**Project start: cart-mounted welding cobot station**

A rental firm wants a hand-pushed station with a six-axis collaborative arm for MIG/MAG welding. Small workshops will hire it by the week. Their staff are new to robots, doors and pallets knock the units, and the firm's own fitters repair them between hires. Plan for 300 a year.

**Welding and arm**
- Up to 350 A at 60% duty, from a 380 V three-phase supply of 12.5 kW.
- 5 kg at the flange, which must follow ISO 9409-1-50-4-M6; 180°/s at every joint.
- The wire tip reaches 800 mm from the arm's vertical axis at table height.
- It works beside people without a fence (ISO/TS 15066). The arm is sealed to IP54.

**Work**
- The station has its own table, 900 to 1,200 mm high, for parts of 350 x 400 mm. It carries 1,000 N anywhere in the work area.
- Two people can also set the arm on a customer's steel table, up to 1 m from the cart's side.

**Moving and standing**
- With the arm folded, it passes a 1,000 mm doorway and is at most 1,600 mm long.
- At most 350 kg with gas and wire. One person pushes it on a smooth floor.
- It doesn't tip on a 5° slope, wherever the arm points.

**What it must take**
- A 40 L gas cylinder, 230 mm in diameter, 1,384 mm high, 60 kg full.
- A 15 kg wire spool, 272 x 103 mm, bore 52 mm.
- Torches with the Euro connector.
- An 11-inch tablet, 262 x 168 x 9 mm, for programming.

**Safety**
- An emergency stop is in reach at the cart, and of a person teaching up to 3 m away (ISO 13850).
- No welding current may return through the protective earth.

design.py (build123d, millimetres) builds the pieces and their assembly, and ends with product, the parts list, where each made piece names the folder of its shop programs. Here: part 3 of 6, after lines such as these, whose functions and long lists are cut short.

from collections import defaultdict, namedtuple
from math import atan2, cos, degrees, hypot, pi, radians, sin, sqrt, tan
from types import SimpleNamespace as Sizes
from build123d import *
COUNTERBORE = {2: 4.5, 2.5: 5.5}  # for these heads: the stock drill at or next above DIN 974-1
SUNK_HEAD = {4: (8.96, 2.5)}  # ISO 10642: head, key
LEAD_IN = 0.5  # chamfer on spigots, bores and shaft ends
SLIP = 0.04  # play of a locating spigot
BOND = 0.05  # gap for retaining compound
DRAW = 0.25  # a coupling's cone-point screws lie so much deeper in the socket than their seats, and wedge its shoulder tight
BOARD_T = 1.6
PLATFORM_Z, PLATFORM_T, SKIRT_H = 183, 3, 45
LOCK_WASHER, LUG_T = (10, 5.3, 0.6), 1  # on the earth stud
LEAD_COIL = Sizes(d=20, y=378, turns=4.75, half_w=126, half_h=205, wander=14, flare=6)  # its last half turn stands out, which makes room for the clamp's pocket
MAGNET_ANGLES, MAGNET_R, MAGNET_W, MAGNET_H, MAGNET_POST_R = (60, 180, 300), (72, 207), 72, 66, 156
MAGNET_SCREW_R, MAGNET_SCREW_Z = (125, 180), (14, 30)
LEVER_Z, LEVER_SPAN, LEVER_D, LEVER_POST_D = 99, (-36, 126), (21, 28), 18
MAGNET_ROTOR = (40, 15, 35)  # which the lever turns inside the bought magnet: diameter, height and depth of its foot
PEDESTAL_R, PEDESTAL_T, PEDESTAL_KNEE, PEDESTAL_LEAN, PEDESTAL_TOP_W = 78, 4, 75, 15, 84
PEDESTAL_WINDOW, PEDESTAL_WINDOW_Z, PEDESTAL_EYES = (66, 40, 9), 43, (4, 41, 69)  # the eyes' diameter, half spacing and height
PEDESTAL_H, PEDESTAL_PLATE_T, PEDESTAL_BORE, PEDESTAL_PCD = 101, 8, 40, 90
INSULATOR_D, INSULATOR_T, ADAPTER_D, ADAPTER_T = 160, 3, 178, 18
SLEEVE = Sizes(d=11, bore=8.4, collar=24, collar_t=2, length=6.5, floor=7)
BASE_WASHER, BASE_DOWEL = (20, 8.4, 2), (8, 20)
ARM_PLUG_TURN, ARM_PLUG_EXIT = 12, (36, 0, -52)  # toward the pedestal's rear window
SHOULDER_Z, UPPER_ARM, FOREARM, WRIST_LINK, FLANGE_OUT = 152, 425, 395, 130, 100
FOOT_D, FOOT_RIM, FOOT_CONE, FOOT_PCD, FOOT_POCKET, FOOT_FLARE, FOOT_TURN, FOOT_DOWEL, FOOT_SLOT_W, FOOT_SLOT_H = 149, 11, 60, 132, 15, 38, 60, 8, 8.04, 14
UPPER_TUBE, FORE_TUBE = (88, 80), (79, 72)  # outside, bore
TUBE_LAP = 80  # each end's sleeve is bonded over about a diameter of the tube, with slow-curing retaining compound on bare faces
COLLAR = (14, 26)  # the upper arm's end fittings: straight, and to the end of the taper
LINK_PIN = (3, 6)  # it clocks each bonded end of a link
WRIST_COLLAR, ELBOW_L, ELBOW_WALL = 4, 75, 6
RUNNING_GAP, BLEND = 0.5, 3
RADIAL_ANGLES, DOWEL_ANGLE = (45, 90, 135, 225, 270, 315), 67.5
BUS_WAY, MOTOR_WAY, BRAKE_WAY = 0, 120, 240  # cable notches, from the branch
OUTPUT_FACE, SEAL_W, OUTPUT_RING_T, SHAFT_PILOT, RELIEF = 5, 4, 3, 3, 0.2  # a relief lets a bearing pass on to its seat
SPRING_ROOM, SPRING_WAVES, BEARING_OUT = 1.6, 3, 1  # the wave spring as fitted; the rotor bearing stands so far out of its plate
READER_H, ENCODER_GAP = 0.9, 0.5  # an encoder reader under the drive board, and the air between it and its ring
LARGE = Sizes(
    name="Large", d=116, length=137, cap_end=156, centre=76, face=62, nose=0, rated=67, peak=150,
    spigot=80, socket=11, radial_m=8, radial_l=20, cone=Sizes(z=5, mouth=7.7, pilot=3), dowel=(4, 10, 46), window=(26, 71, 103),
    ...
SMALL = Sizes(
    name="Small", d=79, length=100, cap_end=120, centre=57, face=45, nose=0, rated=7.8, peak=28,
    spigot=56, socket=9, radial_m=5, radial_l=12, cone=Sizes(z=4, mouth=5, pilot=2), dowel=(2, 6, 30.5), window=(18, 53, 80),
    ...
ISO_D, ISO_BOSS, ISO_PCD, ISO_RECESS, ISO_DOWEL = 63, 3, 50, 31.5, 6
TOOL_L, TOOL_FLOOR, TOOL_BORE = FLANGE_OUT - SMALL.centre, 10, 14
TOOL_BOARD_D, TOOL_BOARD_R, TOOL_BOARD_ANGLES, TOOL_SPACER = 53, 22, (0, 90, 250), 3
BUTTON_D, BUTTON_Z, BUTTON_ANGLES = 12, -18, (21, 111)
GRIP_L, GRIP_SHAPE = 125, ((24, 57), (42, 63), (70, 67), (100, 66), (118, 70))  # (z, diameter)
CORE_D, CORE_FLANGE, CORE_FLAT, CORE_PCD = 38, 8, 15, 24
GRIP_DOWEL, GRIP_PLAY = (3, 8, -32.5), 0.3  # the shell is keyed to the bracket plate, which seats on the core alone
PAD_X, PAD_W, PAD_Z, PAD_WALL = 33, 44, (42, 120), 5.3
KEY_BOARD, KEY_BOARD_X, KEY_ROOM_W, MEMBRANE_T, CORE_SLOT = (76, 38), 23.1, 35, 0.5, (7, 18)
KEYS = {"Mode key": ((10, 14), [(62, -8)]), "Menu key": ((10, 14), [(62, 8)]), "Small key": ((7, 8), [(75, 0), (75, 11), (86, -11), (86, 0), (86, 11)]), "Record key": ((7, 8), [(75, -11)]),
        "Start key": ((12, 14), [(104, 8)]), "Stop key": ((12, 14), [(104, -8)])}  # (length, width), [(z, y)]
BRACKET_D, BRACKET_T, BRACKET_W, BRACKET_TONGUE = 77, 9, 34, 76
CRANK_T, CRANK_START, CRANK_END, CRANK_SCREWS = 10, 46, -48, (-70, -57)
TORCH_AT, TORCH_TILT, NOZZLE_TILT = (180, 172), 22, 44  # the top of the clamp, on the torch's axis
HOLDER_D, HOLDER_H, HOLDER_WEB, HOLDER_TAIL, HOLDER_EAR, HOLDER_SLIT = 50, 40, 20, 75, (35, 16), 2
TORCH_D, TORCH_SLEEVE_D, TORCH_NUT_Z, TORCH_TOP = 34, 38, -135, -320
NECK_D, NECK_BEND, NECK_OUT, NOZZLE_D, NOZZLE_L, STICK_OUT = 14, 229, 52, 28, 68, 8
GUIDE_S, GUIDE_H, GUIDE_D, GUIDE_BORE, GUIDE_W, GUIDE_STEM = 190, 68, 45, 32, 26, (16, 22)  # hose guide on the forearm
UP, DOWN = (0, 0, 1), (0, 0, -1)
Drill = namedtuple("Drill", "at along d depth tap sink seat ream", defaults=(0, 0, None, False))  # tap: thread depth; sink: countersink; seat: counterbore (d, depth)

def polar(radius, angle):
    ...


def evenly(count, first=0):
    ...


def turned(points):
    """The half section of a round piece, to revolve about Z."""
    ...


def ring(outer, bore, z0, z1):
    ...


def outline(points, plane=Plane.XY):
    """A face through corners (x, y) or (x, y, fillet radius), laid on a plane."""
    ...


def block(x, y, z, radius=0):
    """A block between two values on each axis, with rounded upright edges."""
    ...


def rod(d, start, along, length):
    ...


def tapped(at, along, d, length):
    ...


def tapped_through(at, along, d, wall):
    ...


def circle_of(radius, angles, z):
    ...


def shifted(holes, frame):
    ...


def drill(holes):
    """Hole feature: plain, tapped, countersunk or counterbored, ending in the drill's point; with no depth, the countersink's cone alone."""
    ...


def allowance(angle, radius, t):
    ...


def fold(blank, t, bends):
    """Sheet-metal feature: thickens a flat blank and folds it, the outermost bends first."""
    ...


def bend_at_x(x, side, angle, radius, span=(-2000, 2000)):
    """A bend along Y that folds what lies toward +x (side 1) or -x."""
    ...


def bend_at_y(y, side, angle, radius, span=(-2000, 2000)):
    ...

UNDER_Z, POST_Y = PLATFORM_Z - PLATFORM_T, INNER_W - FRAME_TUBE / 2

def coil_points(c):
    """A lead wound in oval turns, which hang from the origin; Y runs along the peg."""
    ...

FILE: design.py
def make_coil(c):
    with BuildPart() as coil:
        with BuildLine():
            path = Spline(coil_points(c))
        with BuildSketch(Plane(path @ 0, z_dir=path % 0)):
            Circle(c.d / 2)
        sweep(path=Wire([path.trim(k / 12, (k + 1) / 12) for k in range(12)]), is_frenet=True)
    return coil.part


def make_work_clamp():
    """Sprung jaws, crimped on the outer end of the work lead"""
    with BuildPart() as clamp:
        extrude(outline([(-10, 0), (10, 0), (10, 50), (28, 14, 3), (35, 18, 3), (16, 72, 10), (12, 115, 4), (-8, 115, 4), (-10, 72)], Plane.XZ), 9, both=True)
        revolve(turned([(0, 0), (LEAD_COIL.d, 0), (LEAD_COIL.d, -10), (LEAD_COIL.d + 2, -10), (LEAD_COIL.d + 2, 4), (0, 4)]))
        add(rod(14, (2, -10, 94), (0, 1, 0), 20), mode=Mode.SUBTRACT)
        add(block((1.5, 2.5), (-10, 10), (94, 116)), mode=Mode.SUBTRACT)
    return clamp.part


def make_clamp_pocket():
    """Open toward the lead; it hugs the clamp's flat sides, back and sloping handle, and its wider mouth covers the crimp barrel."""
    with BuildPart() as pocket:
        extrude(outline([(-12, 7), (37, 7), (37, 19), (22, 62), (22, 119), (-12, 119)], Plane.XZ), 11, both=True)
        add(block((-14, 39), (-13, 13), (-12, 8)))
        extrude(outline([(-10, 5), (35, 5), (35, 18), (19.8, 61.2), (19.8, 117), (-10, 117)], Plane.XZ), 9, both=True, mode=Mode.SUBTRACT)
        add(block((-12, 37), (-11, 11), (-12, 6)), mode=Mode.SUBTRACT)
    return pocket.part


# ---------------------------------------------------------------- magnetic base


def magnet_holes():
    return [tapped((r, s * MAGNET_W / 2, z), (0, -s, 0), 4, 9) for s in (-1, 1) for r in MAGNET_SCREW_R for z in MAGNET_SCREW_Z]


def make_magnet():
    with BuildPart() as magnet:
        add(block(MAGNET_R, (-MAGNET_W / 2, MAGNET_W / 2), (0, MAGNET_H), 2))
        d, high, deep = MAGNET_ROTOR
        add(rod(LEVER_POST_D + 0.1, (MAGNET_POST_R, 0, MAGNET_H), DOWN, deep), mode=Mode.SUBTRACT)
        add(rod(d + 1, (MAGNET_POST_R, 0, MAGNET_H - deep - 0.05), UP, high + 0.1), mode=Mode.SUBTRACT)
        drill(magnet_holes())
    return magnet.part


def make_magnet_lever():
    (x0, x1), (thin, thick) = LEVER_SPAN, (d / 2 for d in LEVER_D)
    with BuildPart() as lever:
        revolve(outline([(x0, 0), (x0, thin, 7), (35, thin), (50, thick - 1.5), (x1, thick + 0.5, 8), (x1, 0)], Plane.XY.offset(LEVER_Z)), Axis((0, 0, LEVER_Z), (1, 0, 0)))
        d, high, deep = MAGNET_ROTOR
        add(rod(LEVER_POST_D, (0, 0, LEVER_Z), DOWN, LEVER_Z - MAGNET_H + deep))
        add(rod(d, (0, 0, MAGNET_H - deep), UP, high))
    return lever.part


def pedestal_crown():
    """Length of the panel's leaning top, and how far its inner edge then lies from the axis."""
    t, lean = PEDESTAL_T, radians(PEDESTAL_LEAN)
    length = (PEDESTAL_H - 0.5 - PEDESTAL_KNEE - 2 * t * sin(lean)) / cos(lean)
    return length, PEDESTAL_R - t * (1 - cos(lean)) - length * sin(lean)


def pedestal_sheet():
    """A windowed panel between two magnets, with a wing along each of them."""
    t, arc, knee_arc = PEDESTAL_T, allowance(30, PEDESTAL_T, PEDESTAL_T), allowance(PEDESTAL_LEAN, PEDESTAL_T, PEDESTAL_T)
    corner, setback = PEDESTAL_R * sqrt(3) - MAGNET_W, 2 * t * tan(radians(15))
    edge, neck = corner - setback, corner - setback - t
    tip, top = edge + arc + MAGNET_R[1] - 2 - (PEDESTAL_R + corner * sqrt(3)) / 2 - setback, PEDESTAL_KNEE + knee_arc + pedestal_crown()[0]
    half = [(tip, 2, 2), (tip, MAGNET_H + 1, 2), (neck, MAGNET_H + 1), (neck, PEDESTAL_KNEE + knee_arc + 1), (PEDESTAL_TOP_W / 2, top)]
    with BuildSketch() as blank:
        add(outline(half + [(-p[0], *p[1:]) for p in half[::-1]]))
        with Locations((0, PEDESTAL_WINDOW_Z)):
            RectangleRounded(*PEDESTAL_WINDOW, mode=Mode.SUBTRACT)
        with Locations([(s * PEDESTAL_EYES[1], PEDESTAL_EYES[2]) for s in (-1, 1)]):
            Circle(PEDESTAL_EYES[0] / 2, mode=Mode.SUBTRACT)
    return blank.sketch, t, [bend_at_y(PEDESTAL_KNEE + knee_arc / 2, 1, -PEDESTAL_LEAN, t, (-edge, edge))] + [bend_at_x(s * (edge + arc / 2), s, 30, t) for s in (-1, 1)]


PEDESTAL_PANEL = Plane((PEDESTAL_R, 0, 0), x_dir=(0, 1, 0), z_dir=(1, 0, 0)).location


def pedestal_holes():
    wing = lambda s: [Drill((r, -s * (MAGNET_W / 2 + PEDESTAL_T), z), (0, s, 0), 4.5, PEDESTAL_T + 1, sink=9.2) for r in MAGNET_SCREW_R for z in MAGNET_SCREW_Z]
    return [h for s in (-1, 1) for h in shifted(wing(s), PEDESTAL_PANEL.inverse() * Rot(0, 0, 60 * s))]


def make_pedestal_panel():
    with BuildPart() as panel:
        fold(*pedestal_sheet())
        drill(pedestal_holes())
    return panel.part


def pedestal_plate_blank():
    reach = pedestal_crown()[1]
    corner = hypot(reach, PEDESTAL_TOP_W / 2), degrees(atan2(PEDESTAL_TOP_W / 2, reach))
    with BuildSketch() as blank:
        add(outline([polar(corner[0], a + s * corner[1]) for a in evenly(3) for s in (-1, 1)]))
        Circle(PEDESTAL_BORE / 2, mode=Mode.SUBTRACT)
    return blank.sketch


def pedestal_bolts(z):
    return circle_of(PEDESTAL_PCD / 2, evenly(4, FOOT_TURN), z)


def pedestal_dowels(z):
    return circle_of(PEDESTAL_PCD / 2, evenly(2, FOOT_TURN + 45), z)


def pedestal_plate_holes():
    return [tapped_through(at, DOWN, 8, PEDESTAL_PLATE_T) for at in pedestal_bolts(PEDESTAL_PLATE_T)] + [Drill(at, DOWN, BASE_DOWEL[0] + 0.02, PEDESTAL_PLATE_T + 2, ream=True) for at in pedestal_dowels(PEDESTAL_PLATE_T)]


def make_pedestal_plate():
    with BuildPart() as plate:
        extrude(pedestal_plate_blank(), PEDESTAL_PLATE_T)
        drill(pedestal_plate_holes())
    return plate.part


def insulator_holes():
    return [Drill(at, DOWN, 9, INSULATOR_T + 0.5) for at in pedestal_bolts(INSULATOR_T) + pedestal_dowels(INSULATOR_T)]


def make_insulator():
    with BuildPart() as disc:
        revolve(ring(INSULATOR_D, PEDESTAL_BORE, 0, INSULATOR_T))
        drill(insulator_holes())
    return disc.part


def make_insulating_sleeve(s):
    with BuildPart() as sleeve:
        revolve(turned([(s.bore, -s.length), (s.d, -s.length, 0.4), (s.d, 0), (s.collar, 0), (s.collar, s.collar_t), (s.bore, s.collar_t)]))
    return sleeve.part


def adapter_section():
    return [(0, 0), (ADAPTER_D, 0, LEAD_IN), (ADAPTER_D, ADAPTER_T, 1), (0, ADAPTER_T)]


def adapter_holes():
    return ([Drill(at, DOWN, SLEEVE.d + 0.2, ADAPTER_T + 1, seat=(SLEEVE.collar + 1, ADAPTER_T - SLEEVE.floor)) for at in pedestal_bolts(ADAPTER_T)]
            + [Drill(at, UP, BASE_DOWEL[0] + 0.02, BASE_DOWEL[1] - PEDESTAL_PLATE_T - INSULATOR_T + 1.5, ream=True) for at in pedestal_dowels(0)]
            + [tapped_through(at, DOWN, 8, ADAPTER_T) for at in circle_of(FOOT_PCD / 2, evenly(4, FOOT_TURN + 45), ADAPTER_T)]
            + [Drill(at, DOWN, FOOT_DOWEL, 10, ream=True) for at in circle_of(FOOT_PCD / 2, evenly(2, FOOT_TURN), ADAPTER_T)]
            + [tapped_through((0, 0, ADAPTER_T), DOWN, 20, ADAPTER_T)])


def make_adapter_plate():
    with BuildPart() as plate:
        revolve(turned(adapter_section()))
        drill(adapter_holes())
    return plate.part


def make_arm_socket():
    with BuildPart() as socket:
        revolve(turned([(0, 10), (20, 10, 1), (20, 0), (26, 0), (26, -5), (20, -5), (20, -20, 1), (0, -20)]))
    return socket.part


def make_arm_plug():
    with BuildPart() as plug:
        revolve(turned([(0, -20), (20, -20), (20, -7), (26, -7, 1), (26, -28), (23, -30), (23, -64, 3), (0, -64)]))
        add(rod(17, ARM_PLUG_EXIT, (-1, 0, 0), ARM_PLUG_EXIT[0]))
    return plug.part


# ---------------------------------------------------------------- joint modules


def pattern(screws, z, first=0):
    """The mouths of a circle of screws, given as (count, thread, length, radius)."""
    return circle_of(screws[3], evenly(screws[0], first), z)


def clearance(d):
    return {2: 2.4, 2.5: 2.9, 3: 3.4, 4: 4.5}[d]


def radial(radius, angle, z):
    return (*polar(radius, angle), z), (*polar(-1, angle), 0)


def socket_screws(j, d):
    """Threads of a coupling, which carry its screws through the whole wall of a socket of outer diameter d; Z points out of the socket."""
    return [tapped_through(*radial(d / 2, a, -j.cone.z - DRAW), j.radial_m, (d - j.spigot) / 2) for a in RADIAL_ANGLES]


def dowel_hole(j, along):
    return Drill((*polar(j.dowel[2], DOWEL_ANGLE), 0), along, j.dowel[0] + 0.02 * (along == DOWN), j.dowel[1] / 2 + 0.5, ream=True)


def spigot_holes(j):
    """Blind 90 degree seats for the screws' cones, and the dowel that clocks the coupling."""
    return [Drill(*radial(j.spigot / 2, a, -j.cone.z), j.cone.pilot, 0, sink=j.cone.mouth) for a in RADIAL_ANGLES] + [dowel_hole(j, UP)]


def spigot_section(j):
    """From the bore of a coupling's spigot to its shoulder."""
    return [(j.cup, RUNNING_GAP - j.socket, LEAD_IN), (j.spigot - SLIP, RUNNING_GAP - j.socket, LEAD_IN), (j.spigot - SLIP, 0)]


def branch(j):
    return Plane((j.face, 0, j.centre), x_dir=UP, z_dir=(1, 0, 0)).location


def housing_bores(j):
    """(diameter, where it ends), from the output: nose, reducer seat, stator seat, shoulder, electronics room."""
    return [(j.nose_bore, j.seat), (j.gear_body + 0.02, j.gear_end + 0.5), (j.stator_d + BOND, j.stack[1]), (j.shoulder, j.plate[0]), (j.room, j.length)]


def housing_window(j):
    """The cable way from the branch, as seen into its socket."""
    wide, z0, z1 = j.window
    return outline([(z - j.centre, y, 5.5) for z, y in ((z0, -wide / 2), (z1, -wide / 2), (z1, wide / 2), (z0, wide / 2))])


def cap_screw_spots(j, z):
    return pattern(j.cap_screws, z, 180 / j.cap_screws[0])


def housing_holes(j):
    return ([tapped(at, UP, j.gear_screws[1], j.gear_screws[2] - j.gear_t + 1.5) for at in pattern(j.gear_screws, j.seat, 180 / j.gear_screws[0])]
            + [tapped(at, DOWN, j.plate_screws[1], 6) for at in pattern(j.plate_screws, j.plate[0], 90)]
            + [tapped(at, DOWN, j.cap_screws[1], 4 * j.cap_screws[1]) for at in cap_screw_spots(j, j.length)]
            + shifted(socket_screws(j, j.d - 1) + [dowel_hole(j, DOWN)], branch(j)))


def housing_body(j, stock=0):
    """The outside of the T-shaped casting."""
    with BuildPart() as body:
        add(rod(j.d, (0, 0, RUNNING_GAP - j.nose - stock), UP, j.length + j.nose - RUNNING_GAP + 2 * stock).rotate(Axis.Z, 180))
        with BuildSketch(Plane(branch(j)).offset(stock)):
            Circle((j.d - 1) / 2)
        extrude(amount=-j.face - stock)
        fillet([e for e in body.edges() if e.geom_type not in (GeomType.LINE, GeomType.CIRCLE)], BLEND)
    return body.part


def make_housing(j):
    start, steps = RUNNING_GAP - j.nose, []
    for k, (d, end) in enumerate([(j.seal_d, start + LEAD_IN + SEAL_W), *housing_bores(j)]):  # the seal stops on the step of the nose
        steps += [(d + 2 * LEAD_IN, start), (d, start + LEAD_IN), (d, end)] if k in (0, 2, 3) else [(d, start), (d, end)]
        start = end
    with BuildPart() as housing:
        add(housing_body(j))
        revolve(turned([(0, steps[0][1]), *steps[:-1], (j.room, j.length - LEAD_IN), (j.room + 2 * LEAD_IN, j.length), (0, j.length)]).rotate(Axis.Z, 180), mode=Mode.SUBTRACT)
        socket = turned([(0, 0), (j.spigot + 2 * LEAD_IN, 0), (j.spigot, -LEAD_IN), (j.spigot, -j.socket), (0, -j.socket)])
        revolve(branch(j) * socket, Axis((0, 0, j.centre), (1, 0, 0)), mode=Mode.SUBTRACT)
        extrude(branch(j) * housing_window(j), j.shoulder / 2 - 4 - j.face, mode=Mode.SUBTRACT)
        drill(housing_holes(j))
    return housing.part


def output_flange_section(j):
    """Its origin lies on the seam. The lip seal runs on the large diameter, and the hub carries the cable tube."""
    face, end = OUTPUT_FACE + j.nose, j.hub[1] + j.nose
    floor, seat = j.cup_floor + j.nose, j.tube[0] + BOND
    return [*spigot_section(j), (j.flange_d, 0, 0.3), (j.flange_d, face, 0.8), (j.pilot - SLIP, face), (j.pilot - SLIP, face + 2, 0.3), (j.hub[0], face + 2), (j.hub[0], end, 0.3),
            (seat, end, 0.3), (seat, floor + 2), (j.tube[1], floor + 2), (j.tube[1], floor, 1), (j.cup, floor)]


def output_flange_holes(j):
    return [Drill(at, UP, clearance(j.output_screws[1]), OUTPUT_FACE - j.cup_floor + 0.5) for at in pattern(j.output_screws, j.cup_floor + j.nose, 180 / j.output_screws[0])]


def make_output_flange(j):
    with BuildPart() as flange:
        revolve(turned(output_flange_section(j)))
        drill(output_flange_holes(j) + spigot_holes(j))
    return flange.part


def reducer_holes(j):
    return [Drill(at, UP, clearance(j.gear_screws[1]), j.gear_t) for at in pattern(j.gear_screws, j.seat - j.gear_t, 180 / j.gear_screws[0])]


def make_reducer_case(j):
    """Circular spline and outer ring of the crossed roller bearing."""
    top, flange = OUTPUT_FACE + 1, j.seat - j.gear_t
    with BuildPart() as case:
        revolve(turned([(j.output_d + 0.2, top), (j.gear_body, top, 0.8), (j.gear_body, flange), (j.gear_d, flange), (j.gear_d, j.seat), (j.gear_body, j.seat), (j.gear_body, j.gear_end, 0.8),
                        (j.input_shaft + 0.2, j.gear_end), (j.input_shaft + 0.2, j.seat - 2), (j.output_d + 0.2, j.seat - 2)]))
        drill(reducer_holes(j))
    return case.part


def reducer_output_holes(j):
    return [tapped(at, UP, j.output_screws[1], 7) for at in pattern(j.output_screws, OUTPUT_FACE, 180 / j.output_screws[0])]


def make_reducer_output(j):
    """Flexspline and inner ring of the crossed roller bearing."""
    with BuildPart() as output:
        revolve(turned([(j.pilot, OUTPUT_FACE), (j.output_d, OUTPUT_FACE, LEAD_IN), (j.output_d, j.seat - 2.1), (j.input_shaft + 0.9, j.seat - 2.1), (j.input_shaft + 0.9, OUTPUT_FACE + 2.5), (j.pilot, OUTPUT_FACE + 2.5)]))
        drill(reducer_output_holes(j))
    return output.part


def wave_generator_holes(j):
    return [Drill(at, DOWN, j.input_screws[1], 4.9, tap=4.8) for at in pattern(j.input_screws, j.input_end)]


def make_wave_generator(j):
    with BuildPart() as shaft:
        revolve(turned([(j.input_bore, OUTPUT_FACE + 3), (j.input_shaft, OUTPUT_FACE + 3), (j.input_shaft, j.gear_end + 0.1), (j.input_d, j.gear_end + 0.1), (j.input_d, j.input_end, 0.3), (j.input_bore, j.input_end)]))
        drill(wave_generator_holes(j))
    return shaft.part

def make_stator(j):
    with BuildPart() as stack:
        with BuildSketch(Plane.XY.offset(j.stack[0])):
            Circle(j.stator_d / 2)
            Circle(j.stator_bore / 2, mode=Mode.SUBTRACT)
            with PolarLocations(j.stator_bore / 2, 18):
                Rectangle(2.4, 1.2, mode=Mode.SUBTRACT)
        extrude(amount=j.stack[1] - j.stack[0])
    return stack.part


def make_windings(j):
    outer, inner = j.stator_d - 2 * j.rim, j.stator_bore + 2.6
    with BuildPart() as windings:
        for z, end in ((j.stack[0], j.stack[0] - j.winding), (j.stack[1], j.stack[1] + j.winding)):
            revolve(turned([(inner, z), (outer, z), (outer, end, 0.6), (inner, end, 0.6)]))
    return windings.part


def make_rotor(j):
    outer = j.stator_bore / 2 - 0.6
    with BuildPart() as rotor:
        with BuildSketch(Plane.XY.offset(j.stack[0] - 2)):
            Circle(outer)
            Circle(j.rotor_bore / 2, mode=Mode.SUBTRACT)
            with PolarLocations(outer, 20):
                Rectangle(3, 0.5, mode=Mode.SUBTRACT)
        extrude(amount=j.stack[1] - j.stack[0] + 4)
    return rotor.part


def board_z(j):
    return j.plate[1] + j.standoff[1]


def track_z(j):
    """The magnetised faces of both encoder rings."""
    return board_z(j) - READER_H - ENCODER_GAP


def bearing_z(j):
    return j.plate[0] - BEARING_OUT


def shaft_end(j):
    return track_z(j) - OUTPUT_RING_T - RUNNING_GAP


def rotor_shaft_section(j):
    """Recess for the wave generator's flange, collar and seat of the rotor, bearing seat, and the end for brake hub and encoder ring; inside, the seat of the cable tube's bearing."""
    seat, collar, end, start, recess = j.rotor_bore - BOND, j.stack[0] - 2, shaft_end(j), j.input_end - SHAFT_PILOT, j.input_d + 0.02
    shoulder, journal = j.bearing[0] + (3 if j.bearing[0] > 20 else 1.6), j.bearing[0] + 0.01
    (_, _, d, wide), low = j.tube_bearing, j.tube_bearing_z
    return [(recess, j.input_end), (recess, start, 0.3), (j.collar, start, 0.3), (j.collar, collar), (seat, collar), (seat, j.hub_top, 0.3),
            (shoulder, j.hub_top), (shoulder, bearing_z(j)), (journal, bearing_z(j)), (journal, j.plate[1], 0.3), (j.shaft_d - SLIP, j.plate[1]), (j.shaft_d - SLIP, end, 0.3), (j.shaft_bore, end, 0.3),
            (j.shaft_bore, low + wide + 0.6), (d - 1.6, low + wide + 0.6), (d - 1.6, low + wide), (d - 0.01, low + wide), (d - 0.01, low), (d + RELIEF, low - 0.5), (d + RELIEF, j.input_end, 0.3)]


def rotor_shaft_holes(j):
    return [Drill(at, DOWN, j.input_screws[1] + 0.2, j.hub_top - j.input_end + 0.5) for at in pattern(j.input_screws, j.hub_top)]


def make_rotor_shaft(j):
    with BuildPart() as shaft:
        revolve(turned(rotor_shaft_section(j)))
        add(block((j.shaft_d / 2 - j.flat, j.shaft_d), (-j.shaft_d, j.shaft_d), (j.plate[1] + 1, track_z(j))), mode=Mode.SUBTRACT)  # flat that drives the brake hub
        drill(rotor_shaft_holes(j))
    return shaft.part


def make_bearing_ring(bearing, outer):
    bore, pitch, d, wide = bearing
    race, seat = (pitch + 0.06, d) if outer else (pitch, bore)
    bead = race + (d - bore) / 12
    with BuildPart() as piece:
        revolve(turned([(seat, 0, 0.3), (race, 0), (race, wide / 2 - 1.5), (bead, wide / 2 - 0.5), (bead, wide / 2 + 0.5), (race, wide / 2 + 1.5), (race, wide), (seat, wide, 0.3)]))
    return piece.part


def make_wave_spring(j):
    """It presses on the rotor bearing's outer ring, and is drawn 0.2 higher than its room."""
    outer, bore, rise = j.bearing[2] - 0.4, j.bearing[2] - 4, SPRING_ROOM + 0.2 - j.spring_t
    lift = lambda angle: rise * sin(radians(SPRING_WAVES * angle / 2)) ** 2
    with BuildPart() as spring:
        for start in evenly(2 * SPRING_WAVES):
            loft([Rot(0, 0, a) * ring(outer, bore, lift(a), lift(a) + j.spring_t) for a in (start + k * 30 / SPRING_WAVES for k in range(7))])
    return spring.part


def notch_outlines(root, wide, rim):
    """Three round-bottomed cable notches in the rim of a disc."""
    with BuildSketch() as notches:
        with Locations([Rot(0, 0, a) * Pos((root + rim + wide) / 2, 0) for a in (BUS_WAY, MOTOR_WAY, BRAKE_WAY)]):
            SlotOverall(rim + wide - root, wide)
    return notches.sketch


def bearing_plate_section(j):
    (z0, z1), seat = j.plate, j.bearing[2] + 0.01
    floor = bearing_z(j) + j.bearing[3] + SPRING_ROOM
    return [(seat, z0, 0.3), (j.room - SLIP, z0, LEAD_IN), (j.room - SLIP, z1, 0.3), (j.bearing[2] - 4, z1), (j.bearing[2] - 4, floor), (seat, floor)]


def standoff_spots(j, z):
    return circle_of(j.standoff[2], evenly(3, 60), z)


def bearing_plate_holes(j):
    thick = j.plate[1] - j.plate[0]
    return ([Drill(at, DOWN, clearance(j.plate_screws[1]), thick + 0.5) for at in pattern(j.plate_screws, j.plate[1], 90)]
            + [tapped_through(at, DOWN, j.brake_screws[1], thick) for at in pattern(j.brake_screws, j.plate[1], 30)]
            + [tapped_through(at, DOWN, j.standoff[0], thick) for at in standoff_spots(j, j.plate[1])])


def make_bearing_plate(j):
    with BuildPart() as plate:
        revolve(turned(bearing_plate_section(j)))
        extrude(notch_outlines(*j.notch, j.room / 2), j.length, mode=Mode.SUBTRACT)
        drill(bearing_plate_holes(j))
    return plate.part


def brake_holes(j):
    return [Drill(at, DOWN, j.brake_screws[1] + 0.2, j.brake[1]) for at in pattern(j.brake_screws, j.plate[1] + j.brake[1], 30)]


def make_brake(j):
    """Coil body, armature and cover plate, with the room for the disc between the last two."""
    (d, high), z, bore = j.brake, j.plate[1], j.shaft_d + 7
    disc, top = 2 * (j.brake_screws[3] - j.brake_screws[1]), z + high
    with BuildPart() as brake:
        revolve(turned([(bore, z), (d, z, 0.4), (d, top - 6), (d - 2, top - 6), (d - 2, top - 5.7), (d, top - 5.7), (d, top - 3.6), (d - 2, top - 3.6), (d - 2, top - 1.5), (d, top - 1.5), (d, top), (bore, top),
                        (bore, top - 1.5), (disc, top - 1.5), (disc, top - 3.6), (bore, top - 3.6)]))
        drill(brake_holes(j))
    return brake.part


def make_brake_disc(j):
    top = j.plate[1] + j.brake[1]
    with BuildPart() as disc:
        add(rod(j.shaft_d + 6, (0, 0, top), DOWN, j.brake[1] - 1))
        add(rod(2 * (j.brake_screws[3] - j.brake_screws[1]) - 1, (0, 0, top - 1.55), DOWN, 2))
        with BuildSketch(Plane.XY.offset(top)):
            Circle(j.shaft_d / 2)
            with Locations((j.shaft_d - j.flat + 0.02, 0)):
                Rectangle(j.shaft_d, j.shaft_d, mode=Mode.SUBTRACT)
        extrude(amount=-j.brake[1], mode=Mode.SUBTRACT)
    return disc.part


def make_motor_encoder_ring(j):
    """Its recess takes the output ring, and its rim passes over the heads of the brake's screws."""
    (outer, inner), top = j.motor_ring, track_z(j)
    with BuildPart() as target:
        revolve(turned([(j.shaft_d, j.plate[1] + j.brake[1]), (j.shaft_d + 5, j.plate[1] + j.brake[1]), (j.shaft_d + 5, top - 5), (inner + 2, top - 5), (inner + 2, top - 2), (outer, top - 2),
                        (outer, top), (inner, top), (inner, top - 3.5), (j.shaft_d, top - 3.5)]))
    return target.part


def cable_tube_section(j):
    """Its journal sits in the ball bearing inside the rotor shaft, and a shoulder sets the output ring's gap to its reader."""
    start, end, journal, low = j.cup_floor + 2, track_z(j), j.tube_bearing[0] - 0.02, j.tube_bearing_z - 1
    return [(j.tube[1], start, 0.2), (j.tube[0], start, 0.3), (j.tube[0], low - 1), (journal, low), (journal, end - OUTPUT_RING_T), (j.ring_seat, end - OUTPUT_RING_T), (j.ring_seat, end, 0.2), (j.tube[1], end, 0.2)]


def make_cable_tube(j):
    with BuildPart() as tube:
        revolve(turned(cable_tube_section(j)))
    return tube.part


def make_lip_seal(j):
    outer, lip = j.seal_d, j.flange_d
    with BuildPart() as seal:
        revolve(turned([(outer, 0), (outer, SEAL_W), (outer - 2, SEAL_W), (outer - 2, 1), (lip + 2.6, 1), (lip + 1.6, SEAL_W / 2 + 0.2), (lip, SEAL_W / 2 + 0.2), (lip, SEAL_W / 2 - 0.6), (lip + 1, 0)]))
    return seal.part


def drive_board_outline(j):
    with BuildSketch() as board:
        Circle(j.board_d / 2)
        Circle(j.board_bore / 2, mode=Mode.SUBTRACT)
        add(notch_outlines(*j.board_notch, j.board_d / 2), mode=Mode.SUBTRACT)
        with Locations(standoff_spots(j, 0)):
            Circle(j.standoff[0] / 2 + 0.1, mode=Mode.SUBTRACT)
    return board.sketch


def make_drive_board(j):
    with BuildPart() as board:
        extrude(drive_board_outline(j), BOARD_T)
    return board.part


def cap_groove(j):
    """Root diameter, start and end of the O-ring groove: 20% squeeze."""
    return j.room - 1.6 * j.cord, j.length - 1 - 1.4 * j.cord, j.length - 1


def cap_section(j):
    lip, inner, step = j.length - 2.5 - 1.4 * j.cord, j.room - 3 - 2 * j.cord, j.cap_end - j.ring[1]
    return [(0, j.cap_end - 2), (inner, j.cap_end - 2), (inner, lip), (j.room - 0.1, lip, LEAD_IN), (j.room - 0.1, j.length), (j.d, j.length, LEAD_IN), (j.d, step), (j.ring[0] - 0.2, step), (j.ring[0] - 0.2, j.cap_end, 0.3), (0, j.cap_end)]


def cap_holes(j):
    return [Drill(at, DOWN, clearance(j.cap_screws[1]), j.cap_end - j.ring[1] - j.length + 0.5) for at in cap_screw_spots(j, j.cap_end - j.ring[1])]


def make_cap(j):
    with BuildPart() as cap:
        revolve(turned(cap_section(j)))
        revolve(ring(j.room, *cap_groove(j)), mode=Mode.SUBTRACT)
        drill(cap_holes(j))
    return cap.part


def make_o_ring(j):
    with BuildPart() as seal:
        Torus((cap_groove(j)[0] + j.cord) / 2, j.cord / 2)
    return seal.part


def cap_ring_section(j):
    bore, high, bevel = j.ring
    return [(bore, j.cap_end - high, 0.3), (j.d, j.cap_end - high), (j.d, j.cap_end, bevel), (bore, j.cap_end)]


def cap_ring_holes(j):
    d = j.cap_screws[1]
    return [Drill(at, DOWN, clearance(d), j.ring[1] + 0.5, seat=(COUNTERBORE[d], d)) for at in cap_screw_spots(j, j.cap_end)]


def make_cap_ring(j):
    with BuildPart() as trim:
        revolve(turned(cap_ring_section(j)))
        drill(cap_ring_holes(j))
    return trim.part


# ---------------------------------------------------------------- foot and links

FOOT_H = SHOULDER_Z - LARGE.centre
UPPER_TUBE_L = UPPER_ARM - 2 * (LARGE.face + COLLAR[1])
FORE_TUBE_L = FOREARM - ELBOW_L - SMALL.face - WRIST_COLLAR


def foot_section():
    j = LARGE
    return [(j.d - 2, 0, LEAD_IN), (FOOT_D, 0, LEAD_IN), (FOOT_D, FOOT_RIM), (j.d, FOOT_CONE), (j.d, FOOT_H, 0.3), (j.spigot, FOOT_H, LEAD_IN), (j.spigot, FOOT_H - j.socket), (j.cup, FOOT_H - j.socket), (j.cup, FOOT_CONE), (j.d - 14, FOOT_CONE), (j.d - 8, FOOT_RIM)]


def foot_pockets():
    """Round behind each bolt's head, and flaring outward."""
    apex, reach = -FOOT_POCKET / 2 / sin(radians(FOOT_FLARE)), 18
    half = (reach - apex) * tan(radians(FOOT_FLARE))
    pocket = outline([(apex, 0, FOOT_POCKET / 2), (reach, -half, 7), (reach + 14, 0, 7), (reach, half, 7)])
    with BuildSketch(Plane.XY.offset(FOOT_RIM)) as pockets:
        with PolarLocations(FOOT_PCD / 2, 4, 45):
            add(pocket)
    return pockets.sketch


def foot_holes():
    return [Drill(at, DOWN, 9, FOOT_RIM + 0.5) for at in circle_of(FOOT_PCD / 2, evenly(4, 45), FOOT_RIM)]


def foot_socket_holes():
    return shifted(socket_screws(LARGE, LARGE.d) + [dowel_hole(LARGE, DOWN)], Pos(0, 0, FOOT_H))


def make_foot():
    half = FOOT_SLOT_W / 2
    with BuildPart() as foot:
        revolve(turned(foot_section()))
        extrude(foot_pockets(), FOOT_H, mode=Mode.SUBTRACT)
        with BuildSketch(*[Plane((s * (FOOT_PCD / 2 - half), 0, 0), x_dir=UP, z_dir=(s, 0, 0)) for s in (-1, 1)]):  # dowel slots
            SlotOverall(2 * FOOT_SLOT_H, 2 * half)
        extrude(amount=20, mode=Mode.SUBTRACT)
        drill(foot_holes() + foot_socket_holes())
    return foot.part


def link_tube_section(tube, length):
    outer, bore = tube
    return [(bore + 1, 0, LEAD_IN), (outer, 0, 0.3), (outer, length, 0.3), (bore + 1, length, LEAD_IN), (bore + 1, length - TUBE_LAP - 1), (bore, length - TUBE_LAP - 1.5), (bore, TUBE_LAP + 1.5), (bore + 1, TUBE_LAP + 1)]


def pin_hole(d, angle, z):
    return Drill(*radial(d / 2, angle, z), LINK_PIN[0], LINK_PIN[1] + 1, ream=True)


def upper_arm_holes():
    return [pin_hole(UPPER_TUBE[0], 180, z) for z in (TUBE_LAP / 2, UPPER_TUBE_L - TUBE_LAP / 2)]


def make_upper_arm_tube():
    with BuildPart() as tube:
        revolve(turned(link_tube_section(UPPER_TUBE, UPPER_TUBE_L)))
        drill(upper_arm_holes())
    return tube.part


def forearm_pin_holes():
    return [pin_hole(FORE_TUBE[0], 0, z) for z in (TUBE_LAP / 2, FORE_TUBE_L - TUBE_LAP / 2)]


def forearm_holes():
    return [tapped_through((FORE_TUBE[0] / 2, 0, GUIDE_S - ELBOW_L + z), (-1, 0, 0), 3, 4) for z in (-6, 6)]


def make_forearm_tube():
    with BuildPart() as tube:
        revolve(turned(link_tube_section(FORE_TUBE, FORE_TUBE_L)).rotate(Axis.Z, 180))
        drill(forearm_holes() + forearm_pin_holes())
    return tube.part


def sleeve_d(tube):
    return tube[1] + 1 - 2 * BOND


def arm_fitting_section():
    j, end, sleeve = LARGE, COLLAR[1] + TUBE_LAP, sleeve_d(UPPER_TUBE)
    return [*spigot_section(j), (j.d - 2, 0, 0.3), (j.d - 2, COLLAR[0] - 3), (j.d - 5, COLLAR[0] + 1), (UPPER_TUBE[0] + 5, COLLAR[1] - 2), (UPPER_TUBE[0] + 4, COLLAR[1]), (sleeve, COLLAR[1]), (sleeve, end, LEAD_IN), (74, end, LEAD_IN), (74, 6), (j.cup, 2)]


def arm_fitting_holes():
    return spigot_holes(LARGE) + [pin_hole(sleeve_d(UPPER_TUBE), 180, COLLAR[1] + TUBE_LAP / 2)]


def make_arm_fitting():
    with BuildPart() as fitting:
        revolve(turned(arm_fitting_section()))
        drill(arm_fitting_holes())
    return fitting.part


def wrist_fitting_section():
    j, end, sleeve = SMALL, WRIST_COLLAR + TUBE_LAP, sleeve_d(FORE_TUBE)
    return [*spigot_section(j), (j.d, 0, LEAD_IN), (j.d, WRIST_COLLAR), (sleeve, WRIST_COLLAR), (sleeve, end, LEAD_IN), (66, end, LEAD_IN), (66, 7), (j.cup, 7, LEAD_IN)]


def wrist_fitting_holes():
    return spigot_holes(SMALL) + [pin_hole(sleeve_d(FORE_TUBE), 90, WRIST_COLLAR + TUBE_LAP / 2)]


def make_wrist_fitting():
    with BuildPart() as fitting:
        revolve(turned(wrist_fitting_section()))
        drill(wrist_fitting_holes())
    return fitting.part


ELBOW_SOCKET = Plane((0, -LARGE.face, 0), x_dir=UP, z_dir=(0, -1, 0)).location


def elbow_bend(big, small):
    """The tapering quarter bend from the J3 socket, which looks along -Y, to the forearm, which runs along Z."""
    y0, sections = LARGE.socket + 1 - LARGE.face, []
    for k in range(7):
        s, c = sin(k * pi / 12), cos(k * pi / 12)
        inner, outer = (Vector(0, y0 + (side * small / 2 - y0) * s, ELBOW_L - (ELBOW_L + side * big / 2) * c) for side in (-1, 1))
        across, wide = (inner - outer).length / 2, (big + (small - big) * (k / 6) ** 1.3) / 2
        plane = Plane((inner + outer) / 2, x_dir=inner - outer, z_dir=(inner - outer).cross(Vector(1, 0, 0)))
        sections.append(plane.location * Wire.make_circle(1).transform_geometry(Matrix([[across, 0, 0, 0], [0, wide, 0, 0], [0, 0, 1, 0], [0, 0, 0, 1]])))
    return Solid.make_loft(sections)


def elbow_room():
    """Diameters of the cored passage at its two ends."""
    return LARGE.d - 3 * ELBOW_WALL, FORE_TUBE[0] - 2.5 * ELBOW_WALL


def elbow_web():
    """It eases the corner between the passage and the back of the socket."""
    back, d = -LARGE.socket - 1, elbow_room()[0]
    return ELBOW_SOCKET * Solid.revolve(turned([(d - 8, back), (d + 8, back), (d + 8, back - 8)]), 360, Axis.Z)


def elbow_holes():
    return shifted(socket_screws(LARGE, LARGE.d) + [dowel_hole(LARGE, DOWN)], ELBOW_SOCKET)


def elbow_pin_holes():
    return [pin_hole(sleeve_d(FORE_TUBE), 0, ELBOW_L + TUBE_LAP / 2)]


def make_elbow():
    j, bore = LARGE, elbow_room()[1]
    with BuildPart() as elbow:
        add(elbow_bend(j.d, FORE_TUBE[0]))
        add(elbow_bend(*elbow_room()).cut(elbow_web()), mode=Mode.SUBTRACT)
        revolve(ELBOW_SOCKET * turned([(j.spigot, 0, LEAD_IN), (j.d, 0), (j.d, -j.socket - 1), (j.spigot, -j.socket - 1)]), Axis.Y)
        revolve(turned([(bore, ELBOW_L), (sleeve_d(FORE_TUBE), ELBOW_L), (sleeve_d(FORE_TUBE), ELBOW_L + TUBE_LAP, LEAD_IN), (bore, ELBOW_L + TUBE_LAP)]).rotate(Axis.Z, -90))
        drill(elbow_holes() + elbow_pin_holes())
    return elbow.part


def hose_guide_holes():
    return [Drill((GUIDE_H, 0, h.at[2] + ELBOW_L - GUIDE_S), (-1, 0, 0), clearance(3), GUIDE_H, seat=(6, GUIDE_H - FORE_TUBE[0] / 2 - 8.2)) for h in forearm_holes()]


def guide_cap_holes():
    return [Drill((GUIDE_H + GUIDE_D / 2, s * (GUIDE_D + GUIDE_BORE) / 4, 0), (-1, 0, 0), 2.5, GUIDE_D / 2, seat=(4.6, GUIDE_D / 2 - 4)) for s in (-1, 1)]


def guide_half(side):
    """The lower (-1) or upper half of the ring that the hose slides in."""
    section = outline([(d / 2, s * GUIDE_W / 2, 2) for d, s in ((GUIDE_BORE, -1), (GUIDE_D, -1), (GUIDE_D, 1), (GUIDE_BORE, 1))], Plane.XZ)
    return Pos(GUIDE_H, 0) * Solid.revolve(section.rotate(Axis.Z, -90 * side), 180, Axis.Z)


def make_hose_guide():
    with BuildPart() as guide:
        with BuildSketch():
            Rectangle(GUIDE_H, GUIDE_STEM[0], align=(Align.MIN, Align.CENTER))
            with Locations((GUIDE_H, 0)):
                Circle(GUIDE_BORE / 2 + 1, mode=Mode.SUBTRACT)
            Circle(FORE_TUBE[0] / 2, mode=Mode.SUBTRACT)
        extrude(amount=GUIDE_STEM[1] / 2, both=True)
        add(guide_half(-1))
        drill(hose_guide_holes() + [Drill((GUIDE_H, h.at[1], 0), h.along, 1.7, 6.2) for h in guide_cap_holes()])
    return guide.part


def make_hose_guide_cap():
    with BuildPart() as cap:
        add(guide_half(1))
        drill(guide_cap_holes())
        for h in guide_cap_holes():  # each screw's seat is open to the side
            wide, deep = h.seat
            add(block((h.at[0] - deep, h.at[0]), sorted((h.at[1], 2 * h.at[1])), (-wide / 2, wide / 2)), mode=Mode.SUBTRACT)
    return cap.part


# ---------------------------------------------------------------- tool flange, grip and torch


TOOL_SOCKET = Pos(0, 0, -TOOL_L) * Rot(180, 0, 0)


def tool_flange_section():
    j = SMALL
    return [(j.spigot, -TOOL_L, LEAD_IN), (j.d, -TOOL_L, 0.3), (j.d, -ISO_BOSS, LEAD_IN), (ISO_D - 0.02, -ISO_BOSS), (ISO_D - 0.02, 0, LEAD_IN), (ISO_RECESS, 0, LEAD_IN), (ISO_RECESS, -5), (TOOL_BORE, -5, LEAD_IN), (TOOL_BORE, -TOOL_FLOOR, LEAD_IN), (j.spigot, -TOOL_FLOOR)]


def tool_flange_holes():
    return ([tapped_through(at, DOWN, 6, TOOL_FLOOR) for at in circle_of(ISO_PCD / 2, evenly(4, 45), 0)] + [Drill((-ISO_PCD / 2, 0, 0), DOWN, ISO_DOWEL + 0.02, 6, ream=True)]
            + [tapped(at, UP, 2.5, 6.2) for at in circle_of(TOOL_BOARD_R, TOOL_BOARD_ANGLES, -TOOL_FLOOR)]
            + [Drill(*radial(SMALL.d / 2, a, BUTTON_Z), BUTTON_D, 14) for a in BUTTON_ANGLES]
            + shifted(socket_screws(SMALL, SMALL.d) + [dowel_hole(SMALL, DOWN)], TOOL_SOCKET))


def make_tool_flange():
    with BuildPart() as flange:
        revolve(turned(tool_flange_section()))
        drill(tool_flange_holes())
    return flange.part


def make_wrist_button():
    with BuildPart() as button:
        revolve(turned([(0, -9), (BUTTON_D - 0.1, -9), (BUTTON_D - 0.1, 0, 0.4), (9, 0), (9, -0.6), (8.4, -0.6), (8.4, 0.3, 0.3), (0, 0.3)]))
    return button.part


def tool_board_spots(z):
    return circle_of(TOOL_BOARD_R, [-a for a in TOOL_BOARD_ANGLES], z)


def tool_board_outline():
    with BuildSketch() as board:
        Circle(TOOL_BOARD_D / 2)
        Circle(5, mode=Mode.SUBTRACT)
        with Locations(tool_board_spots(0)):
            Circle(1.35, mode=Mode.SUBTRACT)
    return board.sketch


def make_tool_board():
    with BuildPart() as board:
        extrude(tool_board_outline(), BOARD_T)
    return board.part


def grip_core_section():
    return [(TOOL_BORE, -4, LEAD_IN), (ISO_RECESS - SLIP, -4, LEAD_IN), (ISO_RECESS - SLIP, 0), (ISO_D, 0, 0.3), (ISO_D, CORE_FLANGE, LEAD_IN), (CORE_D, CORE_FLANGE), (CORE_D, GRIP_L, LEAD_IN), (TOOL_BORE, GRIP_L, LEAD_IN)]


def grip_core_holes():
    return ([Drill(at, DOWN, 6.6, CORE_FLANGE + 0.5) for at in circle_of(ISO_PCD / 2, evenly(4, 45), CORE_FLANGE)] + [Drill((-ISO_PCD / 2, 0, 0), UP, ISO_DOWEL, CORE_FLANGE + 1, ream=True)]
            + [tapped(at, DOWN, 5, 14) for at in circle_of(CORE_PCD / 2, evenly(4, 45), GRIP_L)])


def make_grip_core():
    with BuildPart() as core:
        revolve(turned(grip_core_section()).rotate(Axis.Z, 90))
        add(block((CORE_FLAT, CORE_D), (-CORE_D, CORE_D), (GRIP_L - 2 * CORE_SLOT[1], GRIP_L)), mode=Mode.SUBTRACT)  # room for the key board's plug
        with BuildSketch(Plane((0, 0, GRIP_L), x_dir=UP, z_dir=(1, 0, 0))):  # its wires' way from the bore
            SlotOverall(2 * CORE_SLOT[1], CORE_SLOT[0])
        extrude(amount=CORE_D, mode=Mode.SUBTRACT)
        drill(grip_core_holes())
    return core.part


KEY_BOARD_Z = GRIP_L - KEY_BOARD[0] / 2 - 0.05
KEY_PLANE = Plane((0, 0, 0), x_dir=UP, z_dir=(1, 0, 0))  # X along the grip, Y across it, Z out of the keys


def make_grip_shell():
    top, inner = GRIP_PLAY - ISO_BOSS, PAD_X - PAD_WALL
    with BuildPart() as shell:
        with BuildSketch(Plane.XZ):
            with BuildLine():
                waist = Spline([(d / 2, z) for z, d in GRIP_SHAPE])
                Polyline(waist @ 1, (37, GRIP_L - 4), (37, GRIP_L), (29, GRIP_L), (29, 60), (CORE_D / 2 + 0.3, 34), (CORE_D / 2 + 0.3, 22), (28, 15), (30.5, 15), (30.5, CORE_FLANGE + GRIP_PLAY), (ISO_D / 2 + 0.3, CORE_FLANGE + GRIP_PLAY),
                         (ISO_D / 2 + 0.3, top), (SMALL.d / 2, top), (SMALL.d / 2, 10), (36, 16), waist @ 0)
            make_face()
        revolve()
        pad = lambda z, x, half: outline([(12, -half), (x, -half, 7), (x, half, 7), (12, half)], Plane.XY.offset(z))
        loft([pad(PAD_Z[0] - 12, 22, PAD_W / 2 - 5), pad(PAD_Z[0] + 6, PAD_X, PAD_W / 2), pad(PAD_Z[1] - 4, PAD_X, PAD_W / 2), pad(GRIP_L, PAD_X - 1, PAD_W / 2)], ruled=True)
        add(block((0, inner), (-KEY_ROOM_W / 2, KEY_ROOM_W / 2), (PAD_Z[0] + 4, GRIP_L)), mode=Mode.SUBTRACT)
        add(block((KEY_BOARD_X, KEY_BOARD_X + BOARD_T + 0.2), (-KEY_BOARD[1] / 2 - 0.2, KEY_BOARD[1] / 2 + 0.2), (GRIP_L - KEY_BOARD[0] - 0.1, GRIP_L)), mode=Mode.SUBTRACT)  # guides of the key board
        add(rod(CORE_D + 0.6, (0, 0, 20), UP, GRIP_L), mode=Mode.SUBTRACT)
        add(rod(GRIP_DOWEL[0] + GRIP_PLAY, (GRIP_DOWEL[2], 0, GRIP_L), DOWN, GRIP_DOWEL[1] / 2 + 0.5), mode=Mode.SUBTRACT)
        with BuildSketch(KEY_PLANE.offset(inner)):
            for (long, wide), spots in KEYS.values():
                with Locations([(z, -y) for z, y in spots]):
                    RectangleRounded(long + 0.6, wide + 0.6, 2.8)
        extrude(amount=12, mode=Mode.SUBTRACT)
    return shell.part


def make_key(name):
    with BuildPart() as key:
        with BuildSketch():
            RectangleRounded(*KEYS[name][0], 2.5)
        extrude(amount=PAD_WALL + 1.7)
        fillet(key.edges().group_by(Axis.Z)[-1], 1)
    return key.part


def key_membrane_blank():
    with BuildSketch() as blank:
        RectangleRounded(KEY_BOARD[0] - 6, KEY_ROOM_W - 1, 2)
    return blank.sketch


def make_key_membrane():
    with BuildPart() as membrane:
        extrude(key_membrane_blank(), MEMBRANE_T)
    return membrane.part


def key_board_outline():
    with BuildSketch() as board:
        RectangleRounded(*KEY_BOARD, 0.5)
    return board.sketch


def make_key_board():
    with BuildPart() as board:
        extrude(key_board_outline(), BOARD_T)
    return board.part


def bracket_plate_outline():
    with BuildSketch() as plate:
        Circle(BRACKET_D / 2)
        Rectangle(BRACKET_TONGUE, BRACKET_W, align=(Align.MIN, Align.CENTER))
        fillet(plate.vertices().filter_by_position(Axis.X, 1, BRACKET_D / 2), 7)
    return plate.sketch


def crank_spots():
    return [(BRACKET_TONGUE - 14, y) for y in (-9, 9)]


def bracket_plate_holes():
    return [Drill(at, DOWN, 5.5, BRACKET_T + 0.5, seat=(9.5, 5)) for at in circle_of(CORE_PCD / 2, evenly(4, 45), BRACKET_T)] + [tapped_through((*at, BRACKET_T), DOWN, 5, BRACKET_T) for at in crank_spots()]


def bracket_dowel_holes():
    return [Drill((GRIP_DOWEL[2], 0, 0), UP, GRIP_DOWEL[0], GRIP_DOWEL[1] / 2 + 0.5, ream=True)]


def make_bracket_plate():
    with BuildPart() as plate:
        extrude(bracket_plate_outline(), BRACKET_T)
        drill(bracket_plate_holes() + bracket_dowel_holes())
    return plate.part


TORCH = Pos(TORCH_AT[0], 0, TORCH_AT[1]) * Rot(0, -TORCH_TILT, 0)  # Z runs down the torch from the top of its clamp
NOZZLE = Pos(0, 0, NECK_BEND) * Rot(0, TORCH_TILT - NOZZLE_TILT, 0) * Pos(0, 0, NECK_OUT)


def crank_outline():
    """The cranked link from the side: a step under the plate's tongue, and a leg square to the torch."""
    seat, slope = GRIP_L + BRACKET_T, tan(radians(TORCH_TILT))
    (x0, _, z0), (x1, _, z1) = (Plane(TORCH).from_local_coords((CRANK_END, 0, z)) for z in (-CRANK_T, 0))
    top, low = GRIP_L + 3, seat + CRANK_T - 1
    return outline([(CRANK_START, seat), (BRACKET_TONGUE + 4, seat, 6.5), (BRACKET_TONGUE + 8, top), (x0 - (z0 - top) / slope, top), (x0, z0), (x1, z1), (x1 - (z1 - low) / slope, low, 8), (CRANK_START, low)], Plane.XZ)


def crank_holes():
    return ([Drill((*at, GRIP_L + BRACKET_T + CRANK_T - 1), DOWN, 5.5, CRANK_T - 0.5, seat=(9.5, 5)) for at in crank_spots()]
            + shifted([Drill((x, 0, -CRANK_T - 3), UP, 5.5, CRANK_T + 3.5, seat=(9.5, 8)) for x in CRANK_SCREWS], TORCH))


def make_crank():
    with BuildPart() as crank:
        extrude(crank_outline(), BRACKET_W / 2, both=True)
        drill(crank_holes())
    return crank.part


def holder_outline():
    with BuildSketch() as holder:
        Circle(HOLDER_D / 2)
        Rectangle(HOLDER_TAIL, HOLDER_WEB, align=(Align.MAX, Align.CENTER))
        Rectangle(*HOLDER_EAR, align=(Align.MIN, Align.CENTER))
        fillet(holder.vertices().filter_by_position(Axis.X, -HOLDER_D / 2, HOLDER_D / 2), 6.5)
    return holder.sketch


def holder_bevel():
    """What is cut off the web's lower corner, from the side."""
    return [(-HOLDER_TAIL - 3, 9), (-HOLDER_TAIL + 34, HOLDER_H + 3), (-HOLDER_TAIL - 3, HOLDER_H + 3)]


def holder_clamp_holes():
    return [Drill((HOLDER_EAR[0] - 5, HOLDER_EAR[1] / 2 + 2, z), (0, -1, 0), 4.5, HOLDER_EAR[1] / 2 + 1.2, seat=(7.6, 2)) for z in (9, HOLDER_H - 9)]


def holder_holes():
    return ([tapped((x, 0, 0), UP, 5, 9) for x in CRANK_SCREWS] + holder_clamp_holes()
            + [tapped_through((h.at[0], -HOLDER_SLIT / 2, h.at[2]), (0, -1, 0), 4, HOLDER_EAR[1] / 2) for h in holder_clamp_holes()])

def make_torch_holder():
    with BuildPart() as holder:
        extrude(holder_outline(), HOLDER_H)
        revolve(turned([(0, 0), (TORCH_D + 2 * LEAD_IN, 0), (TORCH_D, LEAD_IN), (TORCH_D, HOLDER_H), (0, HOLDER_H)]), mode=Mode.SUBTRACT)
        extrude(outline(holder_bevel(), Plane.XZ), HOLDER_WEB, both=True, mode=Mode.SUBTRACT)
        add(block((0, HOLDER_D), (-HOLDER_SLIT / 2, HOLDER_SLIT / 2), (0, HOLDER_H)), mode=Mode.SUBTRACT)
        drill(holder_holes()[:4])
        drill(holder_holes()[4:])
    return holder.part


def make_torch_body():
    with BuildPart() as body:
        revolve(turned([(0, HOLDER_H), (TORCH_D, HOLDER_H, 1), (TORCH_D, TORCH_NUT_Z), (TORCH_SLEEVE_D + 2, TORCH_NUT_Z), (TORCH_SLEEVE_D + 2, TORCH_NUT_Z - 24), (TORCH_SLEEVE_D, TORCH_NUT_Z - 28), (TORCH_SLEEVE_D, TORCH_TOP, 1), (0, TORCH_TOP)]))
        with BuildSketch(Plane.XY.offset(TORCH_NUT_Z)):
            RegularPolygon(TORCH_SLEEVE_D / 2 + 1.5, 6, major_radius=False)
        extrude(amount=8, both=True)
    return body.part


def make_torch_neck():
    with BuildPart() as neck:
        with BuildLine():
            FilletPolyline((0, 0, HOLDER_H), (0, 0, NECK_BEND), NOZZLE.position, radius=40)
        with BuildSketch(Plane.XY.offset(HOLDER_H)):
            Circle(NECK_D / 2)
            Circle(2.5, mode=Mode.SUBTRACT)
        sweep()
    return neck.part


def make_gas_nozzle():
    with BuildPart() as nozzle:
        revolve(turned([(8, 0), (NOZZLE_D, 0, 3), (NOZZLE_D, NOZZLE_L - 24), (NOZZLE_D - 6, NOZZLE_L, 1), (16, NOZZLE_L), (20, NOZZLE_L - 24), (20, 12), (8, 12)]))
    return nozzle.part


def make_contact_tip():
    """Gas diffuser, M6 contact tip and the end of the wire."""
    with BuildPart() as tip:
        revolve(turned([(0, 0), (8, 0), (8, 12), (14, 12), (14, 36), (8, 38), (8, NOZZLE_L - 6), (4, NOZZLE_L - 1), (1, NOZZLE_L - 1), (1, NOZZLE_L + STICK_OUT), (0, NOZZLE_L + STICK_OUT)]))
    return tip.part


# ---------------------------------------------------------------- where each copy stands, in the order of assembly

places, bodies, standard, tie_mounts = defaultdict(list), {"cart": []}, {}, {}
order, joins, joints, stops, couples, drives, springs = [], [], [], [], [], [], []
HERE = Location()


def point(frame, *local):
    return [round(v, 4) for v in Plane(frame).from_local_coords(local or (0, 0, 0))]


def heading(frame, *local):
    plane = Plane(frame)
    return [round(v, 7) for v in plane.from_local_coords(local or UP) - plane.origin]


def frame_at(origin, x, z):
    return Plane(origin, x_dir=x, z_dir=z).location


def copy_of(piece, frame, body="cart"):
    places[piece].append(frame)
    bodies.setdefault(body, []).append(f"{piece}-{len(places[piece])}")
    return bodies[body][-1]


def put(steps, copies, way=None, travel=60, **how):
    steps.append({"put": copies, **({"from": list(way), "travel": travel} if way else {}), **how})
    return copies


def fit(steps, piece, frame, way=None, travel=60, body="cart", **joined):
    """Places one copy as the next step; joined names the copies that it is welded, glued or pressed to."""
    name = put(steps, [copy_of(piece, frame, body)], way, travel)[0]
    for kind, others in joined.items():
        joins.extend([name, other, kind] for other in ([others] if isinstance(others, str) else others))
    return name


def fit_group(steps, name, group, way, travel):
    steps.append({"group": name, "steps": group})
    put(steps, ["@" + name], way, travel)


def fasten(steps, kind, d, length, frame, holes, body="cart", finish="blackened steel", singly=False, clear=2, aside=None):
    """A screw in each of these holes, its head on the hole's seat; where there is no room above, it is brought from aside. Those without a lock nut are set with medium thread locker."""
    piece, ways = f"{kind} M{d}x{length}", defaultdict(list)
    norm = {"Screw": "ISO4762", "Countersunk screw": "ISO10642", "Button screw": "ISO7380"}[kind]
    standard.setdefault(piece, {"bought": f"{norm} M{d}x{length}", "finish": finish})
    for h in holes:
        seat = frame * Plane(h.at, z_dir=-Vector(h.along)).location * Pos(0, 0, -(h.seat[1] if h.seat else (h.sink - SUNK_HEAD[d][0]) / 2 if h.sink else 0))
        ways[tuple(heading(seat)), length + clear + (h.seat[1] if h.seat else 0), singly and h.at].append(copy_of(piece, seat, body))
    way_in = lambda way, travel: {"path": [list(Vector(way) * travel), list(aside)]} if aside else {"way": way, "travel": travel}
    return [name for (way, travel, _), copies in ways.items() for name in put(steps, copies, **way_in(way, travel))]


def lock_nuts(steps, d, spots, way, travel=60):
    return put(steps, [copy_of(f"Lock nut M{d}", Plane(at, z_dir=way).location) for at in spots], way, travel)


def fit_tie_mount(steps, name, piece, frame, on, body="cart", way=None):
    tie_mounts[name] = fit(steps, piece, frame, way or heading(frame), 120, body, glue=on), frame


def hinge(name, on, moves, frame, **more):
    joints.append({"name": name, "type": "hinge", "on": on, "moves": moves, "at": point(frame), "axis": heading(frame), **more})


def slide(name, on, moves, frame, **more):
    hinge(name, on, moves, frame, type="slide", **more)


def made(folder, material, finish, **more):
    return {"folder": folder, "material": material, "finish": finish, **more}


def bought(name, material, finish, grams, **more):
    return {"bought": name, "material": material, "finish": finish, "grams": grams, **more}


STEEL, SHEET, ALU, ALU_SHEET, CAST_ALU, HARD_ALU = "mild steel S235", "steel DC01", "aluminium 6061-T6", "aluminium 5052-H32", "aluminium A356", "aluminium 7075-T6"
WHITE, ARM_WHITE, DARK, BLACK, SILVER, ORANGE = "#f1f1f2 paint", "#efedeb paint", "#3b3b3d paint", "#1c1b1d paint", "#a9a9ab paint", "#e07f12 anodised aluminium"


SIDEWAYS = frame_at((0, 0, 0), (1, 0, 0), (0, -1, 0))  # a sheet that stands along the cart: X along it, Y up
FORE, AFT, DOOR_SIDE, FEEDER_SIDEWARD = (-1, 0, 0), (1, 0, 0), (0, -1, 0), (0, 1, 0)


def along_x(x, y, z):
    return frame_at((x, y, z), DOWN, AFT)


def along_y(x, y, z, side=1):
    return frame_at((x, y, z), DOWN, (0, side, 0))


def seats(spots, along):
    return [Drill(spot, along, 0, 0) for spot in spots]


def bolt_down(spots, thick, aside=None):
    """Feet that stand on the platform."""
    fasten(order, "Button screw", 6, 16, HERE, seats([(*spot, PLATFORM_Z + thick) for spot in spots], DOWN), aside=aside)
    for spot in spots:
        lock_nuts(order, 6, [(*spot, UNDER_Z)], DOWN, 20)


def fit_earth_nut(steps, face, body="cart"):
    """The lug lies between a serrated washer and the nut."""
    fit(steps, "Earth lock washer", face, heading(face), 30, body)
    fit(steps, "Earth stud nut", face * Pos(0, 0, LOCK_WASHER[2] + LUG_T), heading(face), 30, body)


def plug_tubes(steps, plug, tube):
    for k, frame in enumerate(places[tube], 1):
        fit(steps, plug, frame, heading(frame), 14, press=f"{tube}-{k}")  # its ribs grip the bore
